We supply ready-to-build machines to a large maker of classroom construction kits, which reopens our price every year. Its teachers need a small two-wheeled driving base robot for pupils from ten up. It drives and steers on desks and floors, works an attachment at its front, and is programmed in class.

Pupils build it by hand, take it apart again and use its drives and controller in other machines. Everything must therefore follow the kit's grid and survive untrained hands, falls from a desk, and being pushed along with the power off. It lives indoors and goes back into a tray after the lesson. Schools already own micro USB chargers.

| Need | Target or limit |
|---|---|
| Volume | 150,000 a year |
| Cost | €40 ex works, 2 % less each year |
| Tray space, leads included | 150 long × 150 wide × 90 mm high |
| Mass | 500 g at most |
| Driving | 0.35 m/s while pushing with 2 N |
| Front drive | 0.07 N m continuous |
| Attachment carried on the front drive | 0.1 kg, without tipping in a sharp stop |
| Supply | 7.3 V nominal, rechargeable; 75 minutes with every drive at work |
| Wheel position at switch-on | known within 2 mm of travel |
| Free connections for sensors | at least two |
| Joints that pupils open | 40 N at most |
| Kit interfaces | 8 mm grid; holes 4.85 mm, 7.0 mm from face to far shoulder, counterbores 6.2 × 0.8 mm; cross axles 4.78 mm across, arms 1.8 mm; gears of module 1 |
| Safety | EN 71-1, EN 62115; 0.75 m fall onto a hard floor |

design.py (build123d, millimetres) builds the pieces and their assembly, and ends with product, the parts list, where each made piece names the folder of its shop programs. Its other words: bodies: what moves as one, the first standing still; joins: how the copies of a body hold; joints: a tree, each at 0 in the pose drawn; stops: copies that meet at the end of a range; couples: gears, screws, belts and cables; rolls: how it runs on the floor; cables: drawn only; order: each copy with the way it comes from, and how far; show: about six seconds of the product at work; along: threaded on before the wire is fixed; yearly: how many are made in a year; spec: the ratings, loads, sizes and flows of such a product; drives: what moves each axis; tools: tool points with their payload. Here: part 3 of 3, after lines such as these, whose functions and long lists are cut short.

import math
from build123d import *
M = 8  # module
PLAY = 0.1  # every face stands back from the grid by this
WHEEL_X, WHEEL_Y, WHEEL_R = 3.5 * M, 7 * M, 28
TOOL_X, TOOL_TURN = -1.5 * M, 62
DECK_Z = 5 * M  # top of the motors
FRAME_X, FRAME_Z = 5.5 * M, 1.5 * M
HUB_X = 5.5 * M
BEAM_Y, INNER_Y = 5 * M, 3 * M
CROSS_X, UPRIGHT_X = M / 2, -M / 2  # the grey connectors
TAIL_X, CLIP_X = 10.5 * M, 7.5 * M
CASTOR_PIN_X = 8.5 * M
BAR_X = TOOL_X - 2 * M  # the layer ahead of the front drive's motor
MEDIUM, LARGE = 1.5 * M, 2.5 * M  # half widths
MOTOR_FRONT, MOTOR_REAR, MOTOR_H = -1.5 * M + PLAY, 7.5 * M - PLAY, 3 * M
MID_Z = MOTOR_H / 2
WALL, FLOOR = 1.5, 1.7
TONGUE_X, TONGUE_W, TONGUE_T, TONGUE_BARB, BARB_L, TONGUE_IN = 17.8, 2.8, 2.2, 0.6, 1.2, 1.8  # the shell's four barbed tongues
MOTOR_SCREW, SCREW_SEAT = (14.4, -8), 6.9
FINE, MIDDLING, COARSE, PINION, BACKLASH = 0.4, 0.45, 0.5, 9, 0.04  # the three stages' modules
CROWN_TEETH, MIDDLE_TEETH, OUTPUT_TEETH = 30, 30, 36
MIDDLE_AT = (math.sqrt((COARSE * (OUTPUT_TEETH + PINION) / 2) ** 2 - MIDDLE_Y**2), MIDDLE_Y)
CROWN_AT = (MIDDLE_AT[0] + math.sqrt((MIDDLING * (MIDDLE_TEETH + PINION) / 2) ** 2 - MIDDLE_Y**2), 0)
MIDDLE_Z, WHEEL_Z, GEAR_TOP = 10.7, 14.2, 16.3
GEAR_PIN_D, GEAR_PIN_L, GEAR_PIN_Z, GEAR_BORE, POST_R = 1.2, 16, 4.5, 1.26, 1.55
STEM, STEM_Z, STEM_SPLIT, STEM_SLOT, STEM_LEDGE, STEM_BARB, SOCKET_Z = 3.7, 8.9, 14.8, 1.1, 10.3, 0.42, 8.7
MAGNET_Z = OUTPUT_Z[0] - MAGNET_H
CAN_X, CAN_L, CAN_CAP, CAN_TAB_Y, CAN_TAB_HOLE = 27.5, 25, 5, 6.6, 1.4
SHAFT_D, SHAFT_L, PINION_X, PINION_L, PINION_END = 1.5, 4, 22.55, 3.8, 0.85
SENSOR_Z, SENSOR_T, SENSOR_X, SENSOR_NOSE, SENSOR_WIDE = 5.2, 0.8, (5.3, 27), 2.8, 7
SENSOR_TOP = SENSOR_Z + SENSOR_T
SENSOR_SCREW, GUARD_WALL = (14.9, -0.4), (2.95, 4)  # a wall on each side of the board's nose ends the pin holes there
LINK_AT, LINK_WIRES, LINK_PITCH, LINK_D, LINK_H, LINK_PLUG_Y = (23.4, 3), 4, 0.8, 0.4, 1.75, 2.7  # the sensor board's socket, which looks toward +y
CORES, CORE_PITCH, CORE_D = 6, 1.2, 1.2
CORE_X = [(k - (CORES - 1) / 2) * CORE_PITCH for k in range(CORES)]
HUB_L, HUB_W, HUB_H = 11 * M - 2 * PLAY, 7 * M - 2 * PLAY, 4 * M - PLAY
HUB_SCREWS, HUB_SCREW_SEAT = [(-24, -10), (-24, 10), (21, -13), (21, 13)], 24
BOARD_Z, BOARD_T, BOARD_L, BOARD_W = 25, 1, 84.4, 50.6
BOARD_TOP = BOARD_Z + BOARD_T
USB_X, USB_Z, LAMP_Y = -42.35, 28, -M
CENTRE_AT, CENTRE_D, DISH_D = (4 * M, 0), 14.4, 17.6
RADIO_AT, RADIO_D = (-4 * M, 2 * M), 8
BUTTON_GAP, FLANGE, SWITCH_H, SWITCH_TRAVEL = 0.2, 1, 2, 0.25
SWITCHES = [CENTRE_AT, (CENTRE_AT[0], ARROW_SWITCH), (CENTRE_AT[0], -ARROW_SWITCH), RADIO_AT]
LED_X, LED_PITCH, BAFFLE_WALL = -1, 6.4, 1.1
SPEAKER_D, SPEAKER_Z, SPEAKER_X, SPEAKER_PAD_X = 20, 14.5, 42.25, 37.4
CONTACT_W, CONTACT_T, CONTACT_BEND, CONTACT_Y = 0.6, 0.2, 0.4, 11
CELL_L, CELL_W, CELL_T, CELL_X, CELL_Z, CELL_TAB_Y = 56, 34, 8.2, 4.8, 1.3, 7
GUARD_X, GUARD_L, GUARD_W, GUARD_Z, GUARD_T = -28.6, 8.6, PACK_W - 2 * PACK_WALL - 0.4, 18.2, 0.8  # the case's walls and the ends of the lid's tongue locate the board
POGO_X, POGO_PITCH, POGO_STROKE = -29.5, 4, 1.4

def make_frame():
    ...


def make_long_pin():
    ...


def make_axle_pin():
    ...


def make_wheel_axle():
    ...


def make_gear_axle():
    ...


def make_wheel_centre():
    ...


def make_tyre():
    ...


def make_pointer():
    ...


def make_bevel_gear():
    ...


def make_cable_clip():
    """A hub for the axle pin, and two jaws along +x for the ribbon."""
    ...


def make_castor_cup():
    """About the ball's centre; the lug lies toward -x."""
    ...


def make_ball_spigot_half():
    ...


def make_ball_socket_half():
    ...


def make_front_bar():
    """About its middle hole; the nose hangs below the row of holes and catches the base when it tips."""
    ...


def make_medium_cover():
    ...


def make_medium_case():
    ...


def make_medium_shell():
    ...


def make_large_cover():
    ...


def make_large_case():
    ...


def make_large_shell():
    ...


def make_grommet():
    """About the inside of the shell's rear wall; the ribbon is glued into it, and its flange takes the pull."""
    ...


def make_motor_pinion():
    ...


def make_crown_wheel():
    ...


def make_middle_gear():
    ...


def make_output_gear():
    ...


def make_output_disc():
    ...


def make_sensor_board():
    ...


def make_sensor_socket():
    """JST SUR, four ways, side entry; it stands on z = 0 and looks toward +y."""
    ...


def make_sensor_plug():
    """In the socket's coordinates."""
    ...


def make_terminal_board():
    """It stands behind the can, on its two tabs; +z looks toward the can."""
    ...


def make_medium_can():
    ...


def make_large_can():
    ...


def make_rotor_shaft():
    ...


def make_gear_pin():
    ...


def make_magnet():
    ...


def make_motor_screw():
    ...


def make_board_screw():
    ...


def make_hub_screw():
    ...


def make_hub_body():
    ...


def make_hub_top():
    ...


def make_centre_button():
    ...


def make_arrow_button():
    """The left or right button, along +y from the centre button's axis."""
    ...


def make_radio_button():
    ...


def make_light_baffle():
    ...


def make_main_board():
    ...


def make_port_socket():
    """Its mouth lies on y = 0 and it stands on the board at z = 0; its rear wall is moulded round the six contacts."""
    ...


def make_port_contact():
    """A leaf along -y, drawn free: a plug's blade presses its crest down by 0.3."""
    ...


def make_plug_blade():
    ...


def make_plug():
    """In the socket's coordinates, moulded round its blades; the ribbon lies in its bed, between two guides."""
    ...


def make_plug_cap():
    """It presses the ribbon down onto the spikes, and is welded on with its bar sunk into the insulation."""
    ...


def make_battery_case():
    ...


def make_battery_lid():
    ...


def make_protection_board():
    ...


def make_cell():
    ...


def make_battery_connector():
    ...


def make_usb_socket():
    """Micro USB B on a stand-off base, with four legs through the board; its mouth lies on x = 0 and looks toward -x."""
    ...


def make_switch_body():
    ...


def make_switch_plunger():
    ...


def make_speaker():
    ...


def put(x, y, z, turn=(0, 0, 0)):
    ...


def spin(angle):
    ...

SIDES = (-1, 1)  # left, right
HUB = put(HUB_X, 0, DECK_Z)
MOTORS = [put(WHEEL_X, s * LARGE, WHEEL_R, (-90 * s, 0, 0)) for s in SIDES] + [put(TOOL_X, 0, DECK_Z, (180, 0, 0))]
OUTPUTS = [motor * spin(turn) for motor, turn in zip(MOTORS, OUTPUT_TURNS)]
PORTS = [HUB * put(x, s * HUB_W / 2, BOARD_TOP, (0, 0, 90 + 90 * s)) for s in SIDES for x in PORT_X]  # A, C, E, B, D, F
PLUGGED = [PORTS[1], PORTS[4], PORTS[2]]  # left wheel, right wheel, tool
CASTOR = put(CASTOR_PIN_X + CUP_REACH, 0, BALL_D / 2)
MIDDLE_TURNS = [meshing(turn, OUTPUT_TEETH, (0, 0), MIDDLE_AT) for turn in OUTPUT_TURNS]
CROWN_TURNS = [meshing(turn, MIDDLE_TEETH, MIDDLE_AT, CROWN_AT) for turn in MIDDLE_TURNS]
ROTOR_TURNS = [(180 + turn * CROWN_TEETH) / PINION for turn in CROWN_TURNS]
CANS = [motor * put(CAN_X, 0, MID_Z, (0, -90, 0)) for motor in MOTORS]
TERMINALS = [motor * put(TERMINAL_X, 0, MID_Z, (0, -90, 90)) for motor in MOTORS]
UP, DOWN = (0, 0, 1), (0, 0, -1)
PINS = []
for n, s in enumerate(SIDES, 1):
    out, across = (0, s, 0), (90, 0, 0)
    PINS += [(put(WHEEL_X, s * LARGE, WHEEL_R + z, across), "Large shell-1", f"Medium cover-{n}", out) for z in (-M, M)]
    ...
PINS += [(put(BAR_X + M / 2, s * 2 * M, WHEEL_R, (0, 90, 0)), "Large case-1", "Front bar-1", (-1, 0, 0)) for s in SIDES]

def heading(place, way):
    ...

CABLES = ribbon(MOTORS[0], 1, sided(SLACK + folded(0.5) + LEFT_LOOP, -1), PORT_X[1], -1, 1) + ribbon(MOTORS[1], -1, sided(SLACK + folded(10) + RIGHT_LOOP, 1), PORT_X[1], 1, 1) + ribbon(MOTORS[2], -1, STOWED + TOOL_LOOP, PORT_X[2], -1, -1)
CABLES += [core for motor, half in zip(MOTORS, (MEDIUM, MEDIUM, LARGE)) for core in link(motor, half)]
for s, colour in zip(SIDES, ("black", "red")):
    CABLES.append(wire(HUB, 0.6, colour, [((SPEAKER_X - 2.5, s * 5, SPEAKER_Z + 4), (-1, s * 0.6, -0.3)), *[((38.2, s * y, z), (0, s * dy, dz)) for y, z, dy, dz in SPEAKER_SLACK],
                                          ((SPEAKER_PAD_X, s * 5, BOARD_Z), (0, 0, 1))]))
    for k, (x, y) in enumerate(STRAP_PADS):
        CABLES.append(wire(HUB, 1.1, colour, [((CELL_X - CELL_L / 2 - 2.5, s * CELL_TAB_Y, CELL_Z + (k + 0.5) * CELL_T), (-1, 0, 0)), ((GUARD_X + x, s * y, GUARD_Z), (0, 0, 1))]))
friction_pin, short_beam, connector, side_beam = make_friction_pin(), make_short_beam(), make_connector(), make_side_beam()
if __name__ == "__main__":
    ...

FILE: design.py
    medium_cover, medium_case, medium_shell, medium_can = make_medium_cover(), make_medium_case(), make_medium_shell(), make_medium_can()
    pinion, crown_wheel, middle_gear, output_gear, output_disc = make_motor_pinion(), make_crown_wheel(), make_middle_gear(), make_output_gear(), make_output_disc()
    rotor_shaft, gear_pin, magnet, sensor_board, motor_screw = make_rotor_shaft(), make_gear_pin(), make_magnet(), make_sensor_board(), make_motor_screw()
    wheel_centre, tyre, wheel_axle, pointer = make_wheel_centre(), make_tyre(), make_wheel_axle(), make_pointer()
    long_pin, axle_pin, cable_clip = make_long_pin(), make_axle_pin(), make_cable_clip()
    socket, contact, plug, blade = make_port_socket(), make_port_contact(), make_plug(), make_plug_blade()
    arrow_button, switch_body, switch_plunger, hub_screw, cell = make_arrow_button(), make_switch_body(), make_switch_plunger(), make_hub_screw(), make_cell()
    terminal_board, sensor_socket, sensor_plug, board_screw = make_terminal_board(), make_sensor_socket(), make_sensor_plug(), make_board_screw()
    grommet, plug_cap, wheel_z = make_grommet(), make_plug_cap(), WHEEL_Y - LARGE
    assembly = Compound(children=[
        put(FRAME_X, 0, FRAME_Z) * make_frame(),  # Frame-1
        *[put(WHEEL_X, s * BEAM_Y, DECK_Z + M / 2) * side_beam for s in SIDES],  # Side beam
        *[put(UPRIGHT_X - M, s * INNER_Y, WHEEL_R, (0, 90, 0)) * short_beam for s in SIDES],  # Short beam
        *[put(CROSS_X, s * (INNER_Y + M), WHEEL_R, (0, 0, 90)) * short_beam for s in SIDES],  # Short beam
        put(CASTOR_PIN_X, 0, FRAME_Z + M, (0, 0, 90)) * short_beam,  # Short beam-5
        *[put(UPRIGHT_X, s * INNER_Y, WHEEL_R, (0, 90, 0)) * connector for s in SIDES],  # Connector
        *[put(CROSS_X, s * (INNER_Y + M), WHEEL_R + M, (0, 0, 90)) * connector for s in SIDES],  # Connector
        *[pin[0] * friction_pin for pin in PINS],  # Friction pin
        *[put(CASTOR_PIN_X, s * M, FRAME_Z + M / 2) * long_pin for s in SIDES],  # Long pin
        *[put(CLIP_X, s * BEAM_Y, DECK_Z + M) * axle_pin for s in SIDES],  # Axle pin
        put(CLIP_X, -BEAM_Y, DECK_Z + 1.5 * M, (0, 0, 90)) * cable_clip,  # Azure clip-1
        put(CLIP_X, BEAM_Y, DECK_Z + 1.5 * M, (0, 0, -90)) * cable_clip,  # Green clip-1
        CASTOR * make_castor_cup(),  # Castor cup-1
        CASTOR * put(0, 0, 0, (90, 0, 0)) * make_ball_spigot_half(),  # Ball spigot half-1
        CASTOR * put(0, 0, 0, (-90, 0, 0)) * make_ball_socket_half(),  # Ball socket half-1
        put(BAR_X, 0, WHEEL_R) * make_front_bar(),  # Front bar-1
        *[place * put(0, 0, wheel_z) * wheel_centre for place in OUTPUTS[:2]],  # Wheel centre
        *[place * put(0, 0, wheel_z) * tyre for place in OUTPUTS[:2]],  # Tyre
        *[place * put(0, 0, wheel_z - PLAY) * wheel_axle for place in OUTPUTS[:2]],  # Wheel axle
        *[place * put(0, 0, wheel_z + M / 2 + PLAY, (0, 0, 180)) * pointer for place in OUTPUTS[:2]],  # Pointer
        OUTPUTS[2] * put(0, 0, SOCKET_Z - M + PLAY) * make_gear_axle(),  # Gear axle-1
        OUTPUTS[2] * put(0, 0, -M / 2) * make_bevel_gear(),  # Bevel gear-1
        *[place * medium_cover for place in MOTORS[:2]],  # Medium cover
        *[place * medium_case for place in MOTORS[:2]],  # Medium case
        *[place * medium_shell for place in MOTORS[:2]],  # Medium shell
        *[place * medium_can for place in CANS[:2]],  # Medium can
        *[place * rotor_shaft for place in CANS[:2]],  # Medium rotor
        MOTORS[2] * make_large_cover(),  # Large cover-1
        MOTORS[2] * make_large_case(),  # Large case-1
        MOTORS[2] * make_large_shell(),  # Large shell-1
        CANS[2] * make_large_can(),  # Large can-1
        CANS[2] * rotor_shaft,  # Large rotor-1
        *[place * put(PINION_X, 0, MID_Z, (0, 90, 0)) * spin(turn) * pinion for place, turn in zip(MOTORS, ROTOR_TURNS)],  # Motor pinion
        *[place * put(*CROWN_AT, 0) * spin(turn) * crown_wheel for place, turn in zip(MOTORS, CROWN_TURNS)],  # Crown wheel
        *[place * put(*MIDDLE_AT, 0) * spin(turn) * middle_gear for place, turn in zip(MOTORS, MIDDLE_TURNS)],  # Middle gear
        *[place * output_gear for place in OUTPUTS],  # Output gear
        *[place * output_disc for place in OUTPUTS],  # Output disc
        *[place * put(0, 0, MAGNET_Z) * magnet for place in OUTPUTS],  # Magnet
        *[place * put(*axis, GEAR_PIN_Z) * gear_pin for place in MOTORS for axis in (MIDDLE_AT, CROWN_AT)],  # Gear pin
        *[place * put(0, 0, SENSOR_Z) * sensor_board for place in MOTORS],  # Sensor board
        *[place * put(*SENSOR_SCREW, SENSOR_TOP) * board_screw for place in MOTORS],  # Board screw
        *[place * put(*LINK_AT, SENSOR_TOP) * sensor_socket for place in MOTORS],  # Sensor socket
        *[place * put(*LINK_AT, SENSOR_TOP) * sensor_plug for place in MOTORS],  # Sensor plug
        *[place * terminal_board for place in TERMINALS[:2]],  # Medium terminal board
        TERMINALS[2] * terminal_board,  # Large terminal board-1
        *[place * put(MOTOR_REAR - WALL, 0, MID_Z, (0, 90, 90)) * grommet for place in MOTORS],  # Grommet
        *[place * put(*MOTOR_SCREW, SCREW_SEAT, (180, 0, 0)) * motor_screw for place in MOTORS],  # Motor screw
        HUB * make_hub_body(),  # Hub body-1
        HUB * make_hub_top(),  # Hub top-1
        HUB * put(0, 0, BOARD_Z) * make_main_board(),  # Main board-1
        HUB * put(LED_X, 0, BOARD_TOP) * make_light_baffle(),  # Light baffle-1
        HUB * put(*CENTRE_AT, 0) * make_centre_button(),  # Centre button-1
        *[HUB * put(*CENTRE_AT, 0, (0, 0, turn)) * arrow_button for turn in (0, 180)],  # Arrow button
        HUB * put(*RADIO_AT, 0) * make_radio_button(),  # Radio button-1
        *[HUB * put(*place, BOARD_TOP) * switch_body for place in SWITCHES],  # Switch body
        *[HUB * put(*place, BOARD_TOP) * switch_plunger for place in SWITCHES],  # Switch plunger
        HUB * put(USB_X, 0, BOARD_TOP) * make_usb_socket(),  # USB socket-1
        HUB * put(POGO_X, 0, BOARD_Z) * make_battery_connector(),  # Battery connector-1
        HUB * put(SPEAKER_X, 0, SPEAKER_Z, (0, 90, 0)) * make_speaker(),  # Speaker-1
        *[HUB * put(*place, HUB_SCREW_SEAT, (180, 0, 0)) * hub_screw for place in HUB_SCREWS],  # Hub screw
        *[place * socket for place in PORTS],  # Port socket
        *[place * put(x, CONTACT_Y, 0) * contact for place in PORTS for x in CORE_X],  # Port contact
        *[place * plug for place in PLUGGED],  # Plug
        *[place * plug_cap for place in PLUGGED],  # Plug cap
        *[place * put(x, 0, 0) * blade for place in PLUGGED for x in CORE_X],  # Plug blade
        HUB * make_battery_case(),  # Battery case-1
        HUB * make_battery_lid(),  # Battery lid-1
        HUB * put(GUARD_X, 0, GUARD_Z) * make_protection_board(),  # Protection board-1
        *[HUB * put(CELL_X, 0, CELL_Z + k * CELL_T) * cell for k in range(2)],  # Cell
    ])


def made(material, finish, **more):
    return {"material": material, "finish": finish, **more}


def bought(name, material, finish, grams, **more):
    return {"bought": name, "material": material, "finish": finish, "grams": grams, **more}


def copies(name, first, last=None):
    return [f"{name}-{n}" for n in range(first, (last or first) + 1)]


def step(names, way=None, travel=30):
    names = [names] if isinstance(names, str) else names
    return {"put": names, "from": [round(v, 6) for v in way], "travel": travel} if way else {"put": names}


POM = "acetal (POM)"
WHITE, YELLOW, AZURE, BLACK, GREY = "#f4f4f4 plastic", "#fcd405 plastic", "#3cc3dd plastic", "#111114 plastic", "#a3a8ad plastic"
MEDIUM_MOTOR = "small brushed DC motor 130, knurled 1.5 shaft, 7.2 V, 8200 rpm and 0.11 A free, 6.6 mN m and 1 A stalled"
LARGE_MOTOR = "small brushed DC motor, flat can 24.2 x 18.3 x 25, knurled 1.5 shaft, 7.2 V, 7800 rpm and 0.135 A free, 14.5 mN m and 1.9 A stalled"
SWITCH = "tactile switch 5.2 x 5.2 x 2, surface mount, 3.4 N, 12 V 50 mA"
PIECES = {
    "Frame": made("ABS", "#b5106e plastic"), "Side beam": made("ABS", BLACK), "Short beam": made("ABS", YELLOW), "Connector": made("PC", GREY),
    "Friction pin": made(POM, BLACK), "Long pin": made(POM, "#1560d0 plastic"), "Axle pin": made(POM, "#dcc48c plastic"),
    "Azure clip": made("TPU", AZURE, folder="cable_clip"), "Green clip": made("TPU", "#1aa048 plastic", folder="cable_clip"),
    "Castor cup": made(POM, AZURE), "Front bar": made(POM, AZURE), "Ball spigot half": made("ABS", WHITE), "Ball socket half": made("ABS", WHITE),
    "Wheel centre": made("ABS", BLACK), "Tyre": made("TPE", "#4fcbe6 rubber"), "Wheel axle": made(POM, YELLOW), "Pointer": made("ABS", WHITE),
    "Gear axle": made(POM, "#e0301a plastic"), "Bevel gear": made("PA6", BLACK),
    "Medium cover": made("PC-ABS", WHITE), "Medium case": made("PC-ABS", WHITE), "Medium shell": made("PC-ABS", AZURE),
    "Large cover": made("PC-ABS", WHITE), "Large case": made("PC-ABS", WHITE), "Large shell": made("PC-ABS", AZURE), "Grommet": made("TPU", WHITE),
    "Medium can": bought(MEDIUM_MOTOR, "steel", "zinc steel", 17), "Medium rotor": bought(MEDIUM_MOTOR, "steel", "steel", 0.14),
    "Large can": bought(LARGE_MOTOR, "steel", "zinc steel", 30), "Large rotor": bought(LARGE_MOTOR, "steel", "steel", 0.14),
    "Motor pinion": made("PA6", "#e8e2cf plastic"), "Crown wheel": made(POM, WHITE), "Middle gear": made("PA6-GF30", "#e8e2cf plastic"),
    "Output gear": made(POM, "#c8cacc plastic"), "Output disc": made(POM, "#1fb0cf plastic"),
    "Magnet": bought("bonded neodymium ring magnet 12 x 8 x 2.5 with keyway, magnetised across", "bonded neodymium magnet", "dark grey paint", 0.9),
    "Gear pin": {"bought": "ISO2338 1.2x16"}, "Motor screw": {"bought": "TAPPING 2.2x9.5"}, "Board screw": {"bought": "TAPPING 1.7x4"},
    "Sensor board": made("FR4", "green"), "Medium terminal board": made("FR4", "green"), "Large terminal board": made("FR4", "green"),
    "Sensor socket": bought("JST SUR 4-way side-entry socket, 0.8 pitch, 30 V 0.5 A", "pa6", "#e8e2cf plastic", 0.04),
    "Sensor plug": bought("JST SUR 4-way keyed insulation-displacement plug, 0.8 pitch, 30 V 0.5 A", "pa6", "#e8e2cf plastic", 0.02),
    "Hub body": made("ABS", YELLOW), "Hub top": made("ABS", "#ececee plastic"), "Main board": made("FR4", "green"), "Light baffle": made("ABS", WHITE),
    "Centre button": made("PC", "#f6f2e6 plastic"), "Arrow button": made("ABS", "#ececee plastic"), "Radio button": made("PC", "#f6f2e6 plastic"),
    "Switch body": bought(SWITCH, "pa6", "steel", 0.1), "Switch plunger": bought(SWITCH, "pom", "black plastic", 0.01),
    "USB socket": bought("micro USB B socket, stand-off type with four through-hole legs, 5 V 1.8 A", "stainless steel", "steel", 0.3, inside="black plastic"),
    "Battery connector": bought("3-way spring-pin connector, 4 mm pitch, 7 high free and 6 at work, stroke 1.4, 1 N a pin, 12 V 4 A", "pa6", "black plastic", 0.4),
    "Speaker": bought("miniature film-cone speaker, 20 mm round, 8 ohm 0.5 W", "zinc steel", "zinc steel", 2.5), "Hub screw": {"bought": "TAPPING 2.2x6.5"},
    "Port socket": made("PPS-GF40", "#84878c plastic", inside="#141416 plastic"), "Port contact": made("phosphor bronze", "gold", flexible=True),
    "Plug": made("PC", "clear"), "Plug cap": made("PC", "clear"), "Plug blade": made("phosphor bronze", "gold"),
    "Battery case": made("ABS", YELLOW), "Battery lid": made("ABS", YELLOW), "Protection board": made("FR4", "green"),
    "Cell": bought("lithium polymer pouch cell 823456, 3.65 V, 2100 mAh, tabs", "foil pouch, lithium polymer", "silver foil", 36),
}
for name, piece in PIECES.items():
    if "bought" not in piece:
        piece.setdefault("folder", name.lower().replace(" ", "_"))

BODIES, JOINS, JOINTS, COUPLES, DRIVES, ORDER, STOPS = {"chassis": []}, [], [], [], [], [], []


def hinge(name, place, point, way, moving):
    BODIES[name] = moving
    JOINTS.append({"name": name, "type": "hinge", "on": "chassis", "moves": name, "at": list((place * Location(point)).position), "axis": [round(v, 6) for v in heading(place, way)]})


def pins_in(*names):
    """The friction pins that join a piece whose name begins with each of these."""
    return [f"Friction pin-{n}" for n, pin in enumerate(PINS, 1) if all(any(end.startswith(name) for end in pin[1:3]) for name in names)]

for n, (axis, motor) in enumerate(zip(("left wheel", "right wheel", "tool"), MOTORS), 1):
    size, k = ("Medium", n) if n < 3 else ("Large", 1)
    cover, case, shell, stator, rotor, terminal = (f"{size} {part}-{k}" for part in ("cover", "case", "shell", "can", "rotor", "terminal board"))
    small, crown, middle, output, disc, ring, board = (f"{part}-{n}" for part in ("Motor pinion", "Crown wheel", "Middle gear", "Output gear", "Output disc", "Magnet", "Sensor board"))
    link_socket, link_plug = f"Sensor socket-{n}", f"Sensor plug-{n}"
    steel_pins, out, back = copies("Gear pin", 2 * n - 1, 2 * n), heading(motor, UP), heading(motor, (1, 0, 0))
    if n < 3:
        carried = [f"{part}-{n}" for part in ("Wheel axle", "Wheel centre", "Pointer", "Tyre")] + pins_in(disc)
        JOINS += [[carried[0], part, "press"] for part in (disc, *carried[1:3])] + [[f"Tyre-{n}", f"Wheel centre-{n}", "overmould"]]
    else:
        carried = ["Gear axle-1", "Bevel gear-1"]
        JOINS += [["Gear axle-1", part, "press"] for part in (output, "Bevel gear-1")]
    hinge(axis, motor, (0, 0, MID_Z), UP, [output, disc, ring, *carried])
    hinge(f"{axis} middle", motor, (*MIDDLE_AT, WHEEL_Z), UP, [middle])
    hinge(f"{axis} crown", motor, (*CROWN_AT, MID_Z), UP, [crown])
    hinge(f"{axis} rotor", motor, (CAN_X, 0, MID_Z), (1, 0, 0), [rotor, small])
    COUPLES += [{"follows": f"{axis} middle", "drive": axis, "ratio": -OUTPUT_TEETH / PINION, "between": [middle, output]},
                {"follows": f"{axis} crown", "drive": f"{axis} middle", "ratio": -MIDDLE_TEETH / PINION, "between": [crown, middle]},
                {"follows": f"{axis} rotor", "drive": f"{axis} crown", "ratio": CROWN_TEETH / PINION, "between": [small, crown]}]
    DRIVES.append({"joint": axis, "by": [stator, rotor], "rated": 0.035 if n < 3 else 0.08, "peak": 0.18 if n < 3 else 0.25, "speed": 1100 if n < 3 else 1040, "brake": False})  # speed unloaded; 810 at the rated torque
    JOINS += [[small, rotor, "press"], [terminal, stator, "solder"], [stator, shell, "snap"], [f"Grommet-{n}", shell, "press"], [link_socket, board, "solder"], [link_plug, link_socket, "press"],
              [ring, output, "press"], [disc, output, "snap"], [cover, case, "snap"]]
    lowered = [[round(v, 6) for v in way] for way in (out * (TONGUE_BARB + 0.1), back * 45)]  # the shell's lower barbs drop into the cover's seats
    ORDER += [{"group": f"{axis} can", "steps": [step([stator, rotor]), step(small, -back, 10), step(terminal, back, 10), step(f"Grommet-{n}", back, 10)]},
              {"group": f"{axis} shell", "steps": [step(shell), step(f"@{axis} can", -back, 45)]},  # the ribbon goes first, through the grommet's hole
              {"group": f"{axis} sensor", "steps": [step(board), step(link_socket, out, 10)]},
              {"group": f"{axis} output", "steps": [step(output), step(ring, -out, 15)]},
              {"group": f"{axis} motor", "steps": [step(cover), step(steel_pins, out), step(f"@{axis} sensor", out), step(f"Board screw-{n}", out), step(f"@{axis} output", out),
                                                   step(crown, out), step(middle, out), step(link_plug, heading(motor, (0, 1, 0)), 10), {"put": [f"@{axis} shell"], "path": lowered},
                                                   step(case, out), step(f"Motor screw-{n}", -out), step(disc, out)]}]

BUTTONS = {"centre button": "Centre button-1", "right button": "Arrow button-1", "left button": "Arrow button-2", "radio button": "Radio button-1"}
for n, ((name, cap), place) in enumerate(zip(BUTTONS.items(), SWITCHES), 1):
    BODIES[name] = [cap, f"Switch plunger-{n}"]
    JOINTS.append({"name": name, "type": "slide", "on": "chassis", "moves": name, "at": [HUB_X + place[0], place[1], DECK_Z + HUB_H], "axis": list(DOWN), "range": [-BUTTON_GAP, SWITCH_TRAVEL],
                   "holds_by": [f"Switch body-{n}", f"Switch plunger-{n}"]})  # below 0 only the cap lifts, not the plunger
    STOPS += [{"joint": name, "at": -BUTTON_GAP, "between": [cap, "Hub top-1"]}, {"joint": name, "at": SWITCH_TRAVEL, "between": [f"Switch plunger-{n}", f"Switch body-{n}"]}]
    JOINS += [[f"Switch body-{n}", "Main board-1", "solder"]]
BODIES["ball"] = ["Ball spigot half-1", "Ball socket half-1"]
JOINTS.append({"name": "castor", "type": "ball", "on": "chassis", "moves": "ball", "at": list(CASTOR.position), "axis": [0, 1, 0]})

JOINS += [[f"Friction pin-{n}", piece, "snap"] for n, pin in enumerate(PINS, 1) for piece in pin[1:3]]
for n, clip in enumerate(("Azure clip-1", "Green clip-1"), 1):
    upright, crosswise = f"Connector-{n}", f"Connector-{n + 2}"
    JOINS += [[upright, piece, "snap"] for piece in (f"Short beam-{n}", crosswise)] + [[crosswise, piece, "snap"] for piece in (f"Short beam-{n + 2}", f"Side beam-{n}", "Hub body-1")]
    JOINS += [[f"Long pin-{n}", piece, "snap"] for piece in ("Frame-1", "Short beam-5", "Castor cup-1")]
    JOINS += [[f"Axle pin-{n}", f"Side beam-{n}", "snap"], [f"Axle pin-{n}", clip, "press"]]
    JOINS.append([f"Cell-{n}", "Battery case-1" if n == 1 else "Cell-1", "glue"])  # double-sided tape
CONTACTS = copies("Port contact", 1, len(PORTS) * CORES)
JOINS += [[piece, "Main board-1", "solder"] for piece in ("USB socket-1", "Battery connector-1", *CONTACTS)]
JOINS += [[f"Plug-{n}", f"Port socket-{PORTS.index(port) + 1}", "snap"] for n, port in enumerate(PLUGGED, 1)]
JOINS += [[f"Port socket-{k // CORES + 1}", contact, "overmould"] for k, contact in enumerate(CONTACTS)]
JOINS += [[f"Plug-{k // CORES + 1}", f"Plug blade-{k + 1}", "overmould"] for k in range(len(PLUGGED) * CORES)]
JOINS += [["Ball spigot half-1", "Ball socket half-1", "weld"], ["Battery lid-1", "Battery case-1", "weld"]]
JOINS += [[f"Plug cap-{n}", f"Plug-{n}", "weld"] for n in range(1, len(PLUGGED) + 1)]
JOINS += [["Ball spigot half-1", "Castor cup-1", "snap"], ["Ball socket half-1", "Castor cup-1", "snap"], ["Battery case-1", "Hub body-1", "snap"], ["Speaker-1", "Hub body-1", "glue"]]

LEFT, RIGHT, FRONT, REAR = (0, -1, 0), (0, 1, 0), (-1, 0, 0), (1, 0, 0)
ORDER += [{"group": f"port {n}", "steps": [step(CONTACTS[CORES * (n - 1):CORES * n]), step(f"Port socket-{n}", UP)]} for n in range(1, len(PORTS) + 1)]
ORDER += [
    {"group": "board", "steps": [step("Main board-1"), step("USB socket-1", UP), *[step(f"@port {n}", UP) for n in range(1, len(PORTS) + 1)],
                                 *[step([f"Switch body-{n}", f"Switch plunger-{n}"], UP) for n in range(1, 5)], step("Light baffle-1", UP), step("Battery connector-1", DOWN)]},
    {"group": "hub body", "steps": [step("Hub body-1"), step("Speaker-1", UP)]},
    {"group": "battery", "steps": [step("Battery case-1"), step("Cell-1", UP), step("Cell-2", UP), step("Protection board-1", UP), step("Battery lid-1", UP)]},  # the straps are soldered before the board is laid on its ribs
    {"group": "hub", "steps": [step("Hub top-1"), *[step(cap, DOWN) for cap in BUTTONS.values()], step("@board", DOWN), step("@hub body", DOWN), step(copies("Hub screw", 1, 4), DOWN, 40)]},
    {"group": "ball", "steps": [step("Ball spigot half-1", DOWN), step("Ball socket half-1", RIGHT, 10)]},
    {"group": "castor", "steps": [step("Castor cup-1"), step("@ball", DOWN)]},
]
POWER_UNIT = [step("@tool motor")]
for n, out in enumerate((LEFT, RIGHT), 1):
    ORDER.append({"group": f"bracket {n}", "steps": [step(f"Connector-{n + 2}"), step(f"Short beam-{n + 2}", DOWN, 12)]})
    POWER_UNIT += [step(pins_in("Large", f"Connector-{n}"), out, 12), step(f"Connector-{n}", out, 12), step(f"Short beam-{n}", FRONT, 25), step(f"@bracket {n}", REAR, 60),
                   step(pins_in("Large", f"Medium cover-{n}"), out, 12), step(f"@{('left', 'right')[n - 1]} wheel motor", out, 30)]
for n, port in enumerate(PLUGGED, 1):
    ORDER.append({"group": f"plug {n}", "steps": [step(copies("Plug blade", CORES * (n - 1) + 1, CORES * n)), step(f"Plug-{n}", UP), step(f"Plug cap-{n}", UP)]})
ORDER += [{"group": f"wheel {n}", "steps": [step(f"Wheel centre-{n}"), step(f"Tyre-{n}", out)]} for n, out in enumerate((LEFT, RIGHT), 1)]
ORDER += [{"group": "power unit", "steps": POWER_UNIT},
          {"group": "base", "steps": [step("Frame-1"), step(pins_in("Frame") + copies("Long pin", 1, 2), UP), step("Short beam-5", UP), step("@castor", UP, 40), step("@power unit", UP, 50),
                                      step(pins_in("Side beam") + pins_in("Hub body"), UP, 12), step(copies("Side beam", 1, 2), UP, 12)]},
          step("@hub"), step("@battery", DOWN), step("@base", DOWN),
          step(copies("Axle pin", 1, 2), UP, 40), step(["Azure clip-1", "Green clip-1"], UP, 30), step("Gear axle-1", UP, 45), step("Bevel gear-1", UP, 40),
          step(pins_in("Front bar"), FRONT, 12), step("Front bar-1", FRONT)]
for n, out in enumerate((LEFT, RIGHT), 1):
    ORDER += [step([f"Wheel axle-{n}", *pins_in(f"Output disc-{n}")], out), step(f"@wheel {n}", out), step(f"Pointer-{n}", out, 15)]
ORDER += [step(f"@plug {n}", out, 20) for n, out in enumerate((LEFT, RIGHT, LEFT), 1)]

product = {
    "name": "Two-wheeled driving base",
    "yearly": 150000,
    "pieces": PIECES,
    "bodies": BODIES,
    "joins": JOINS,
    "joints": JOINTS,
    "stops": STOPS,
    "couples": COUPLES,
    "drives": DRIVES,
    "tools": [{"on": "Bevel gear-1", "at": [TOOL_X, 0, DECK_Z + M / 2], "payload_kg": 0.1}],
    "rolls": {"along": list(FRONT), "wheels": [["left wheel", "Tyre-1"], ["right wheel", "Tyre-2"], ["castor.turn", "Ball spigot half-1", "Ball socket half-1"]]},
    "cables": CABLES,
    "order": ORDER,
    "show": [{"move": {"centre button": SWITCH_TRAVEL}, "seconds": 0.3}, {"move": {"centre button": 0}, "seconds": 0.3}, {"move": {"roll": 176}, "seconds": 2},
             {"move": {"tool": 360}, "seconds": 1.2}, {"move": {"roll": 0, "tool": 0}, "seconds": 2.2}],
    "spec": {"size": [None, 136, 72], "grams": 427, "volts": 7.3},
}
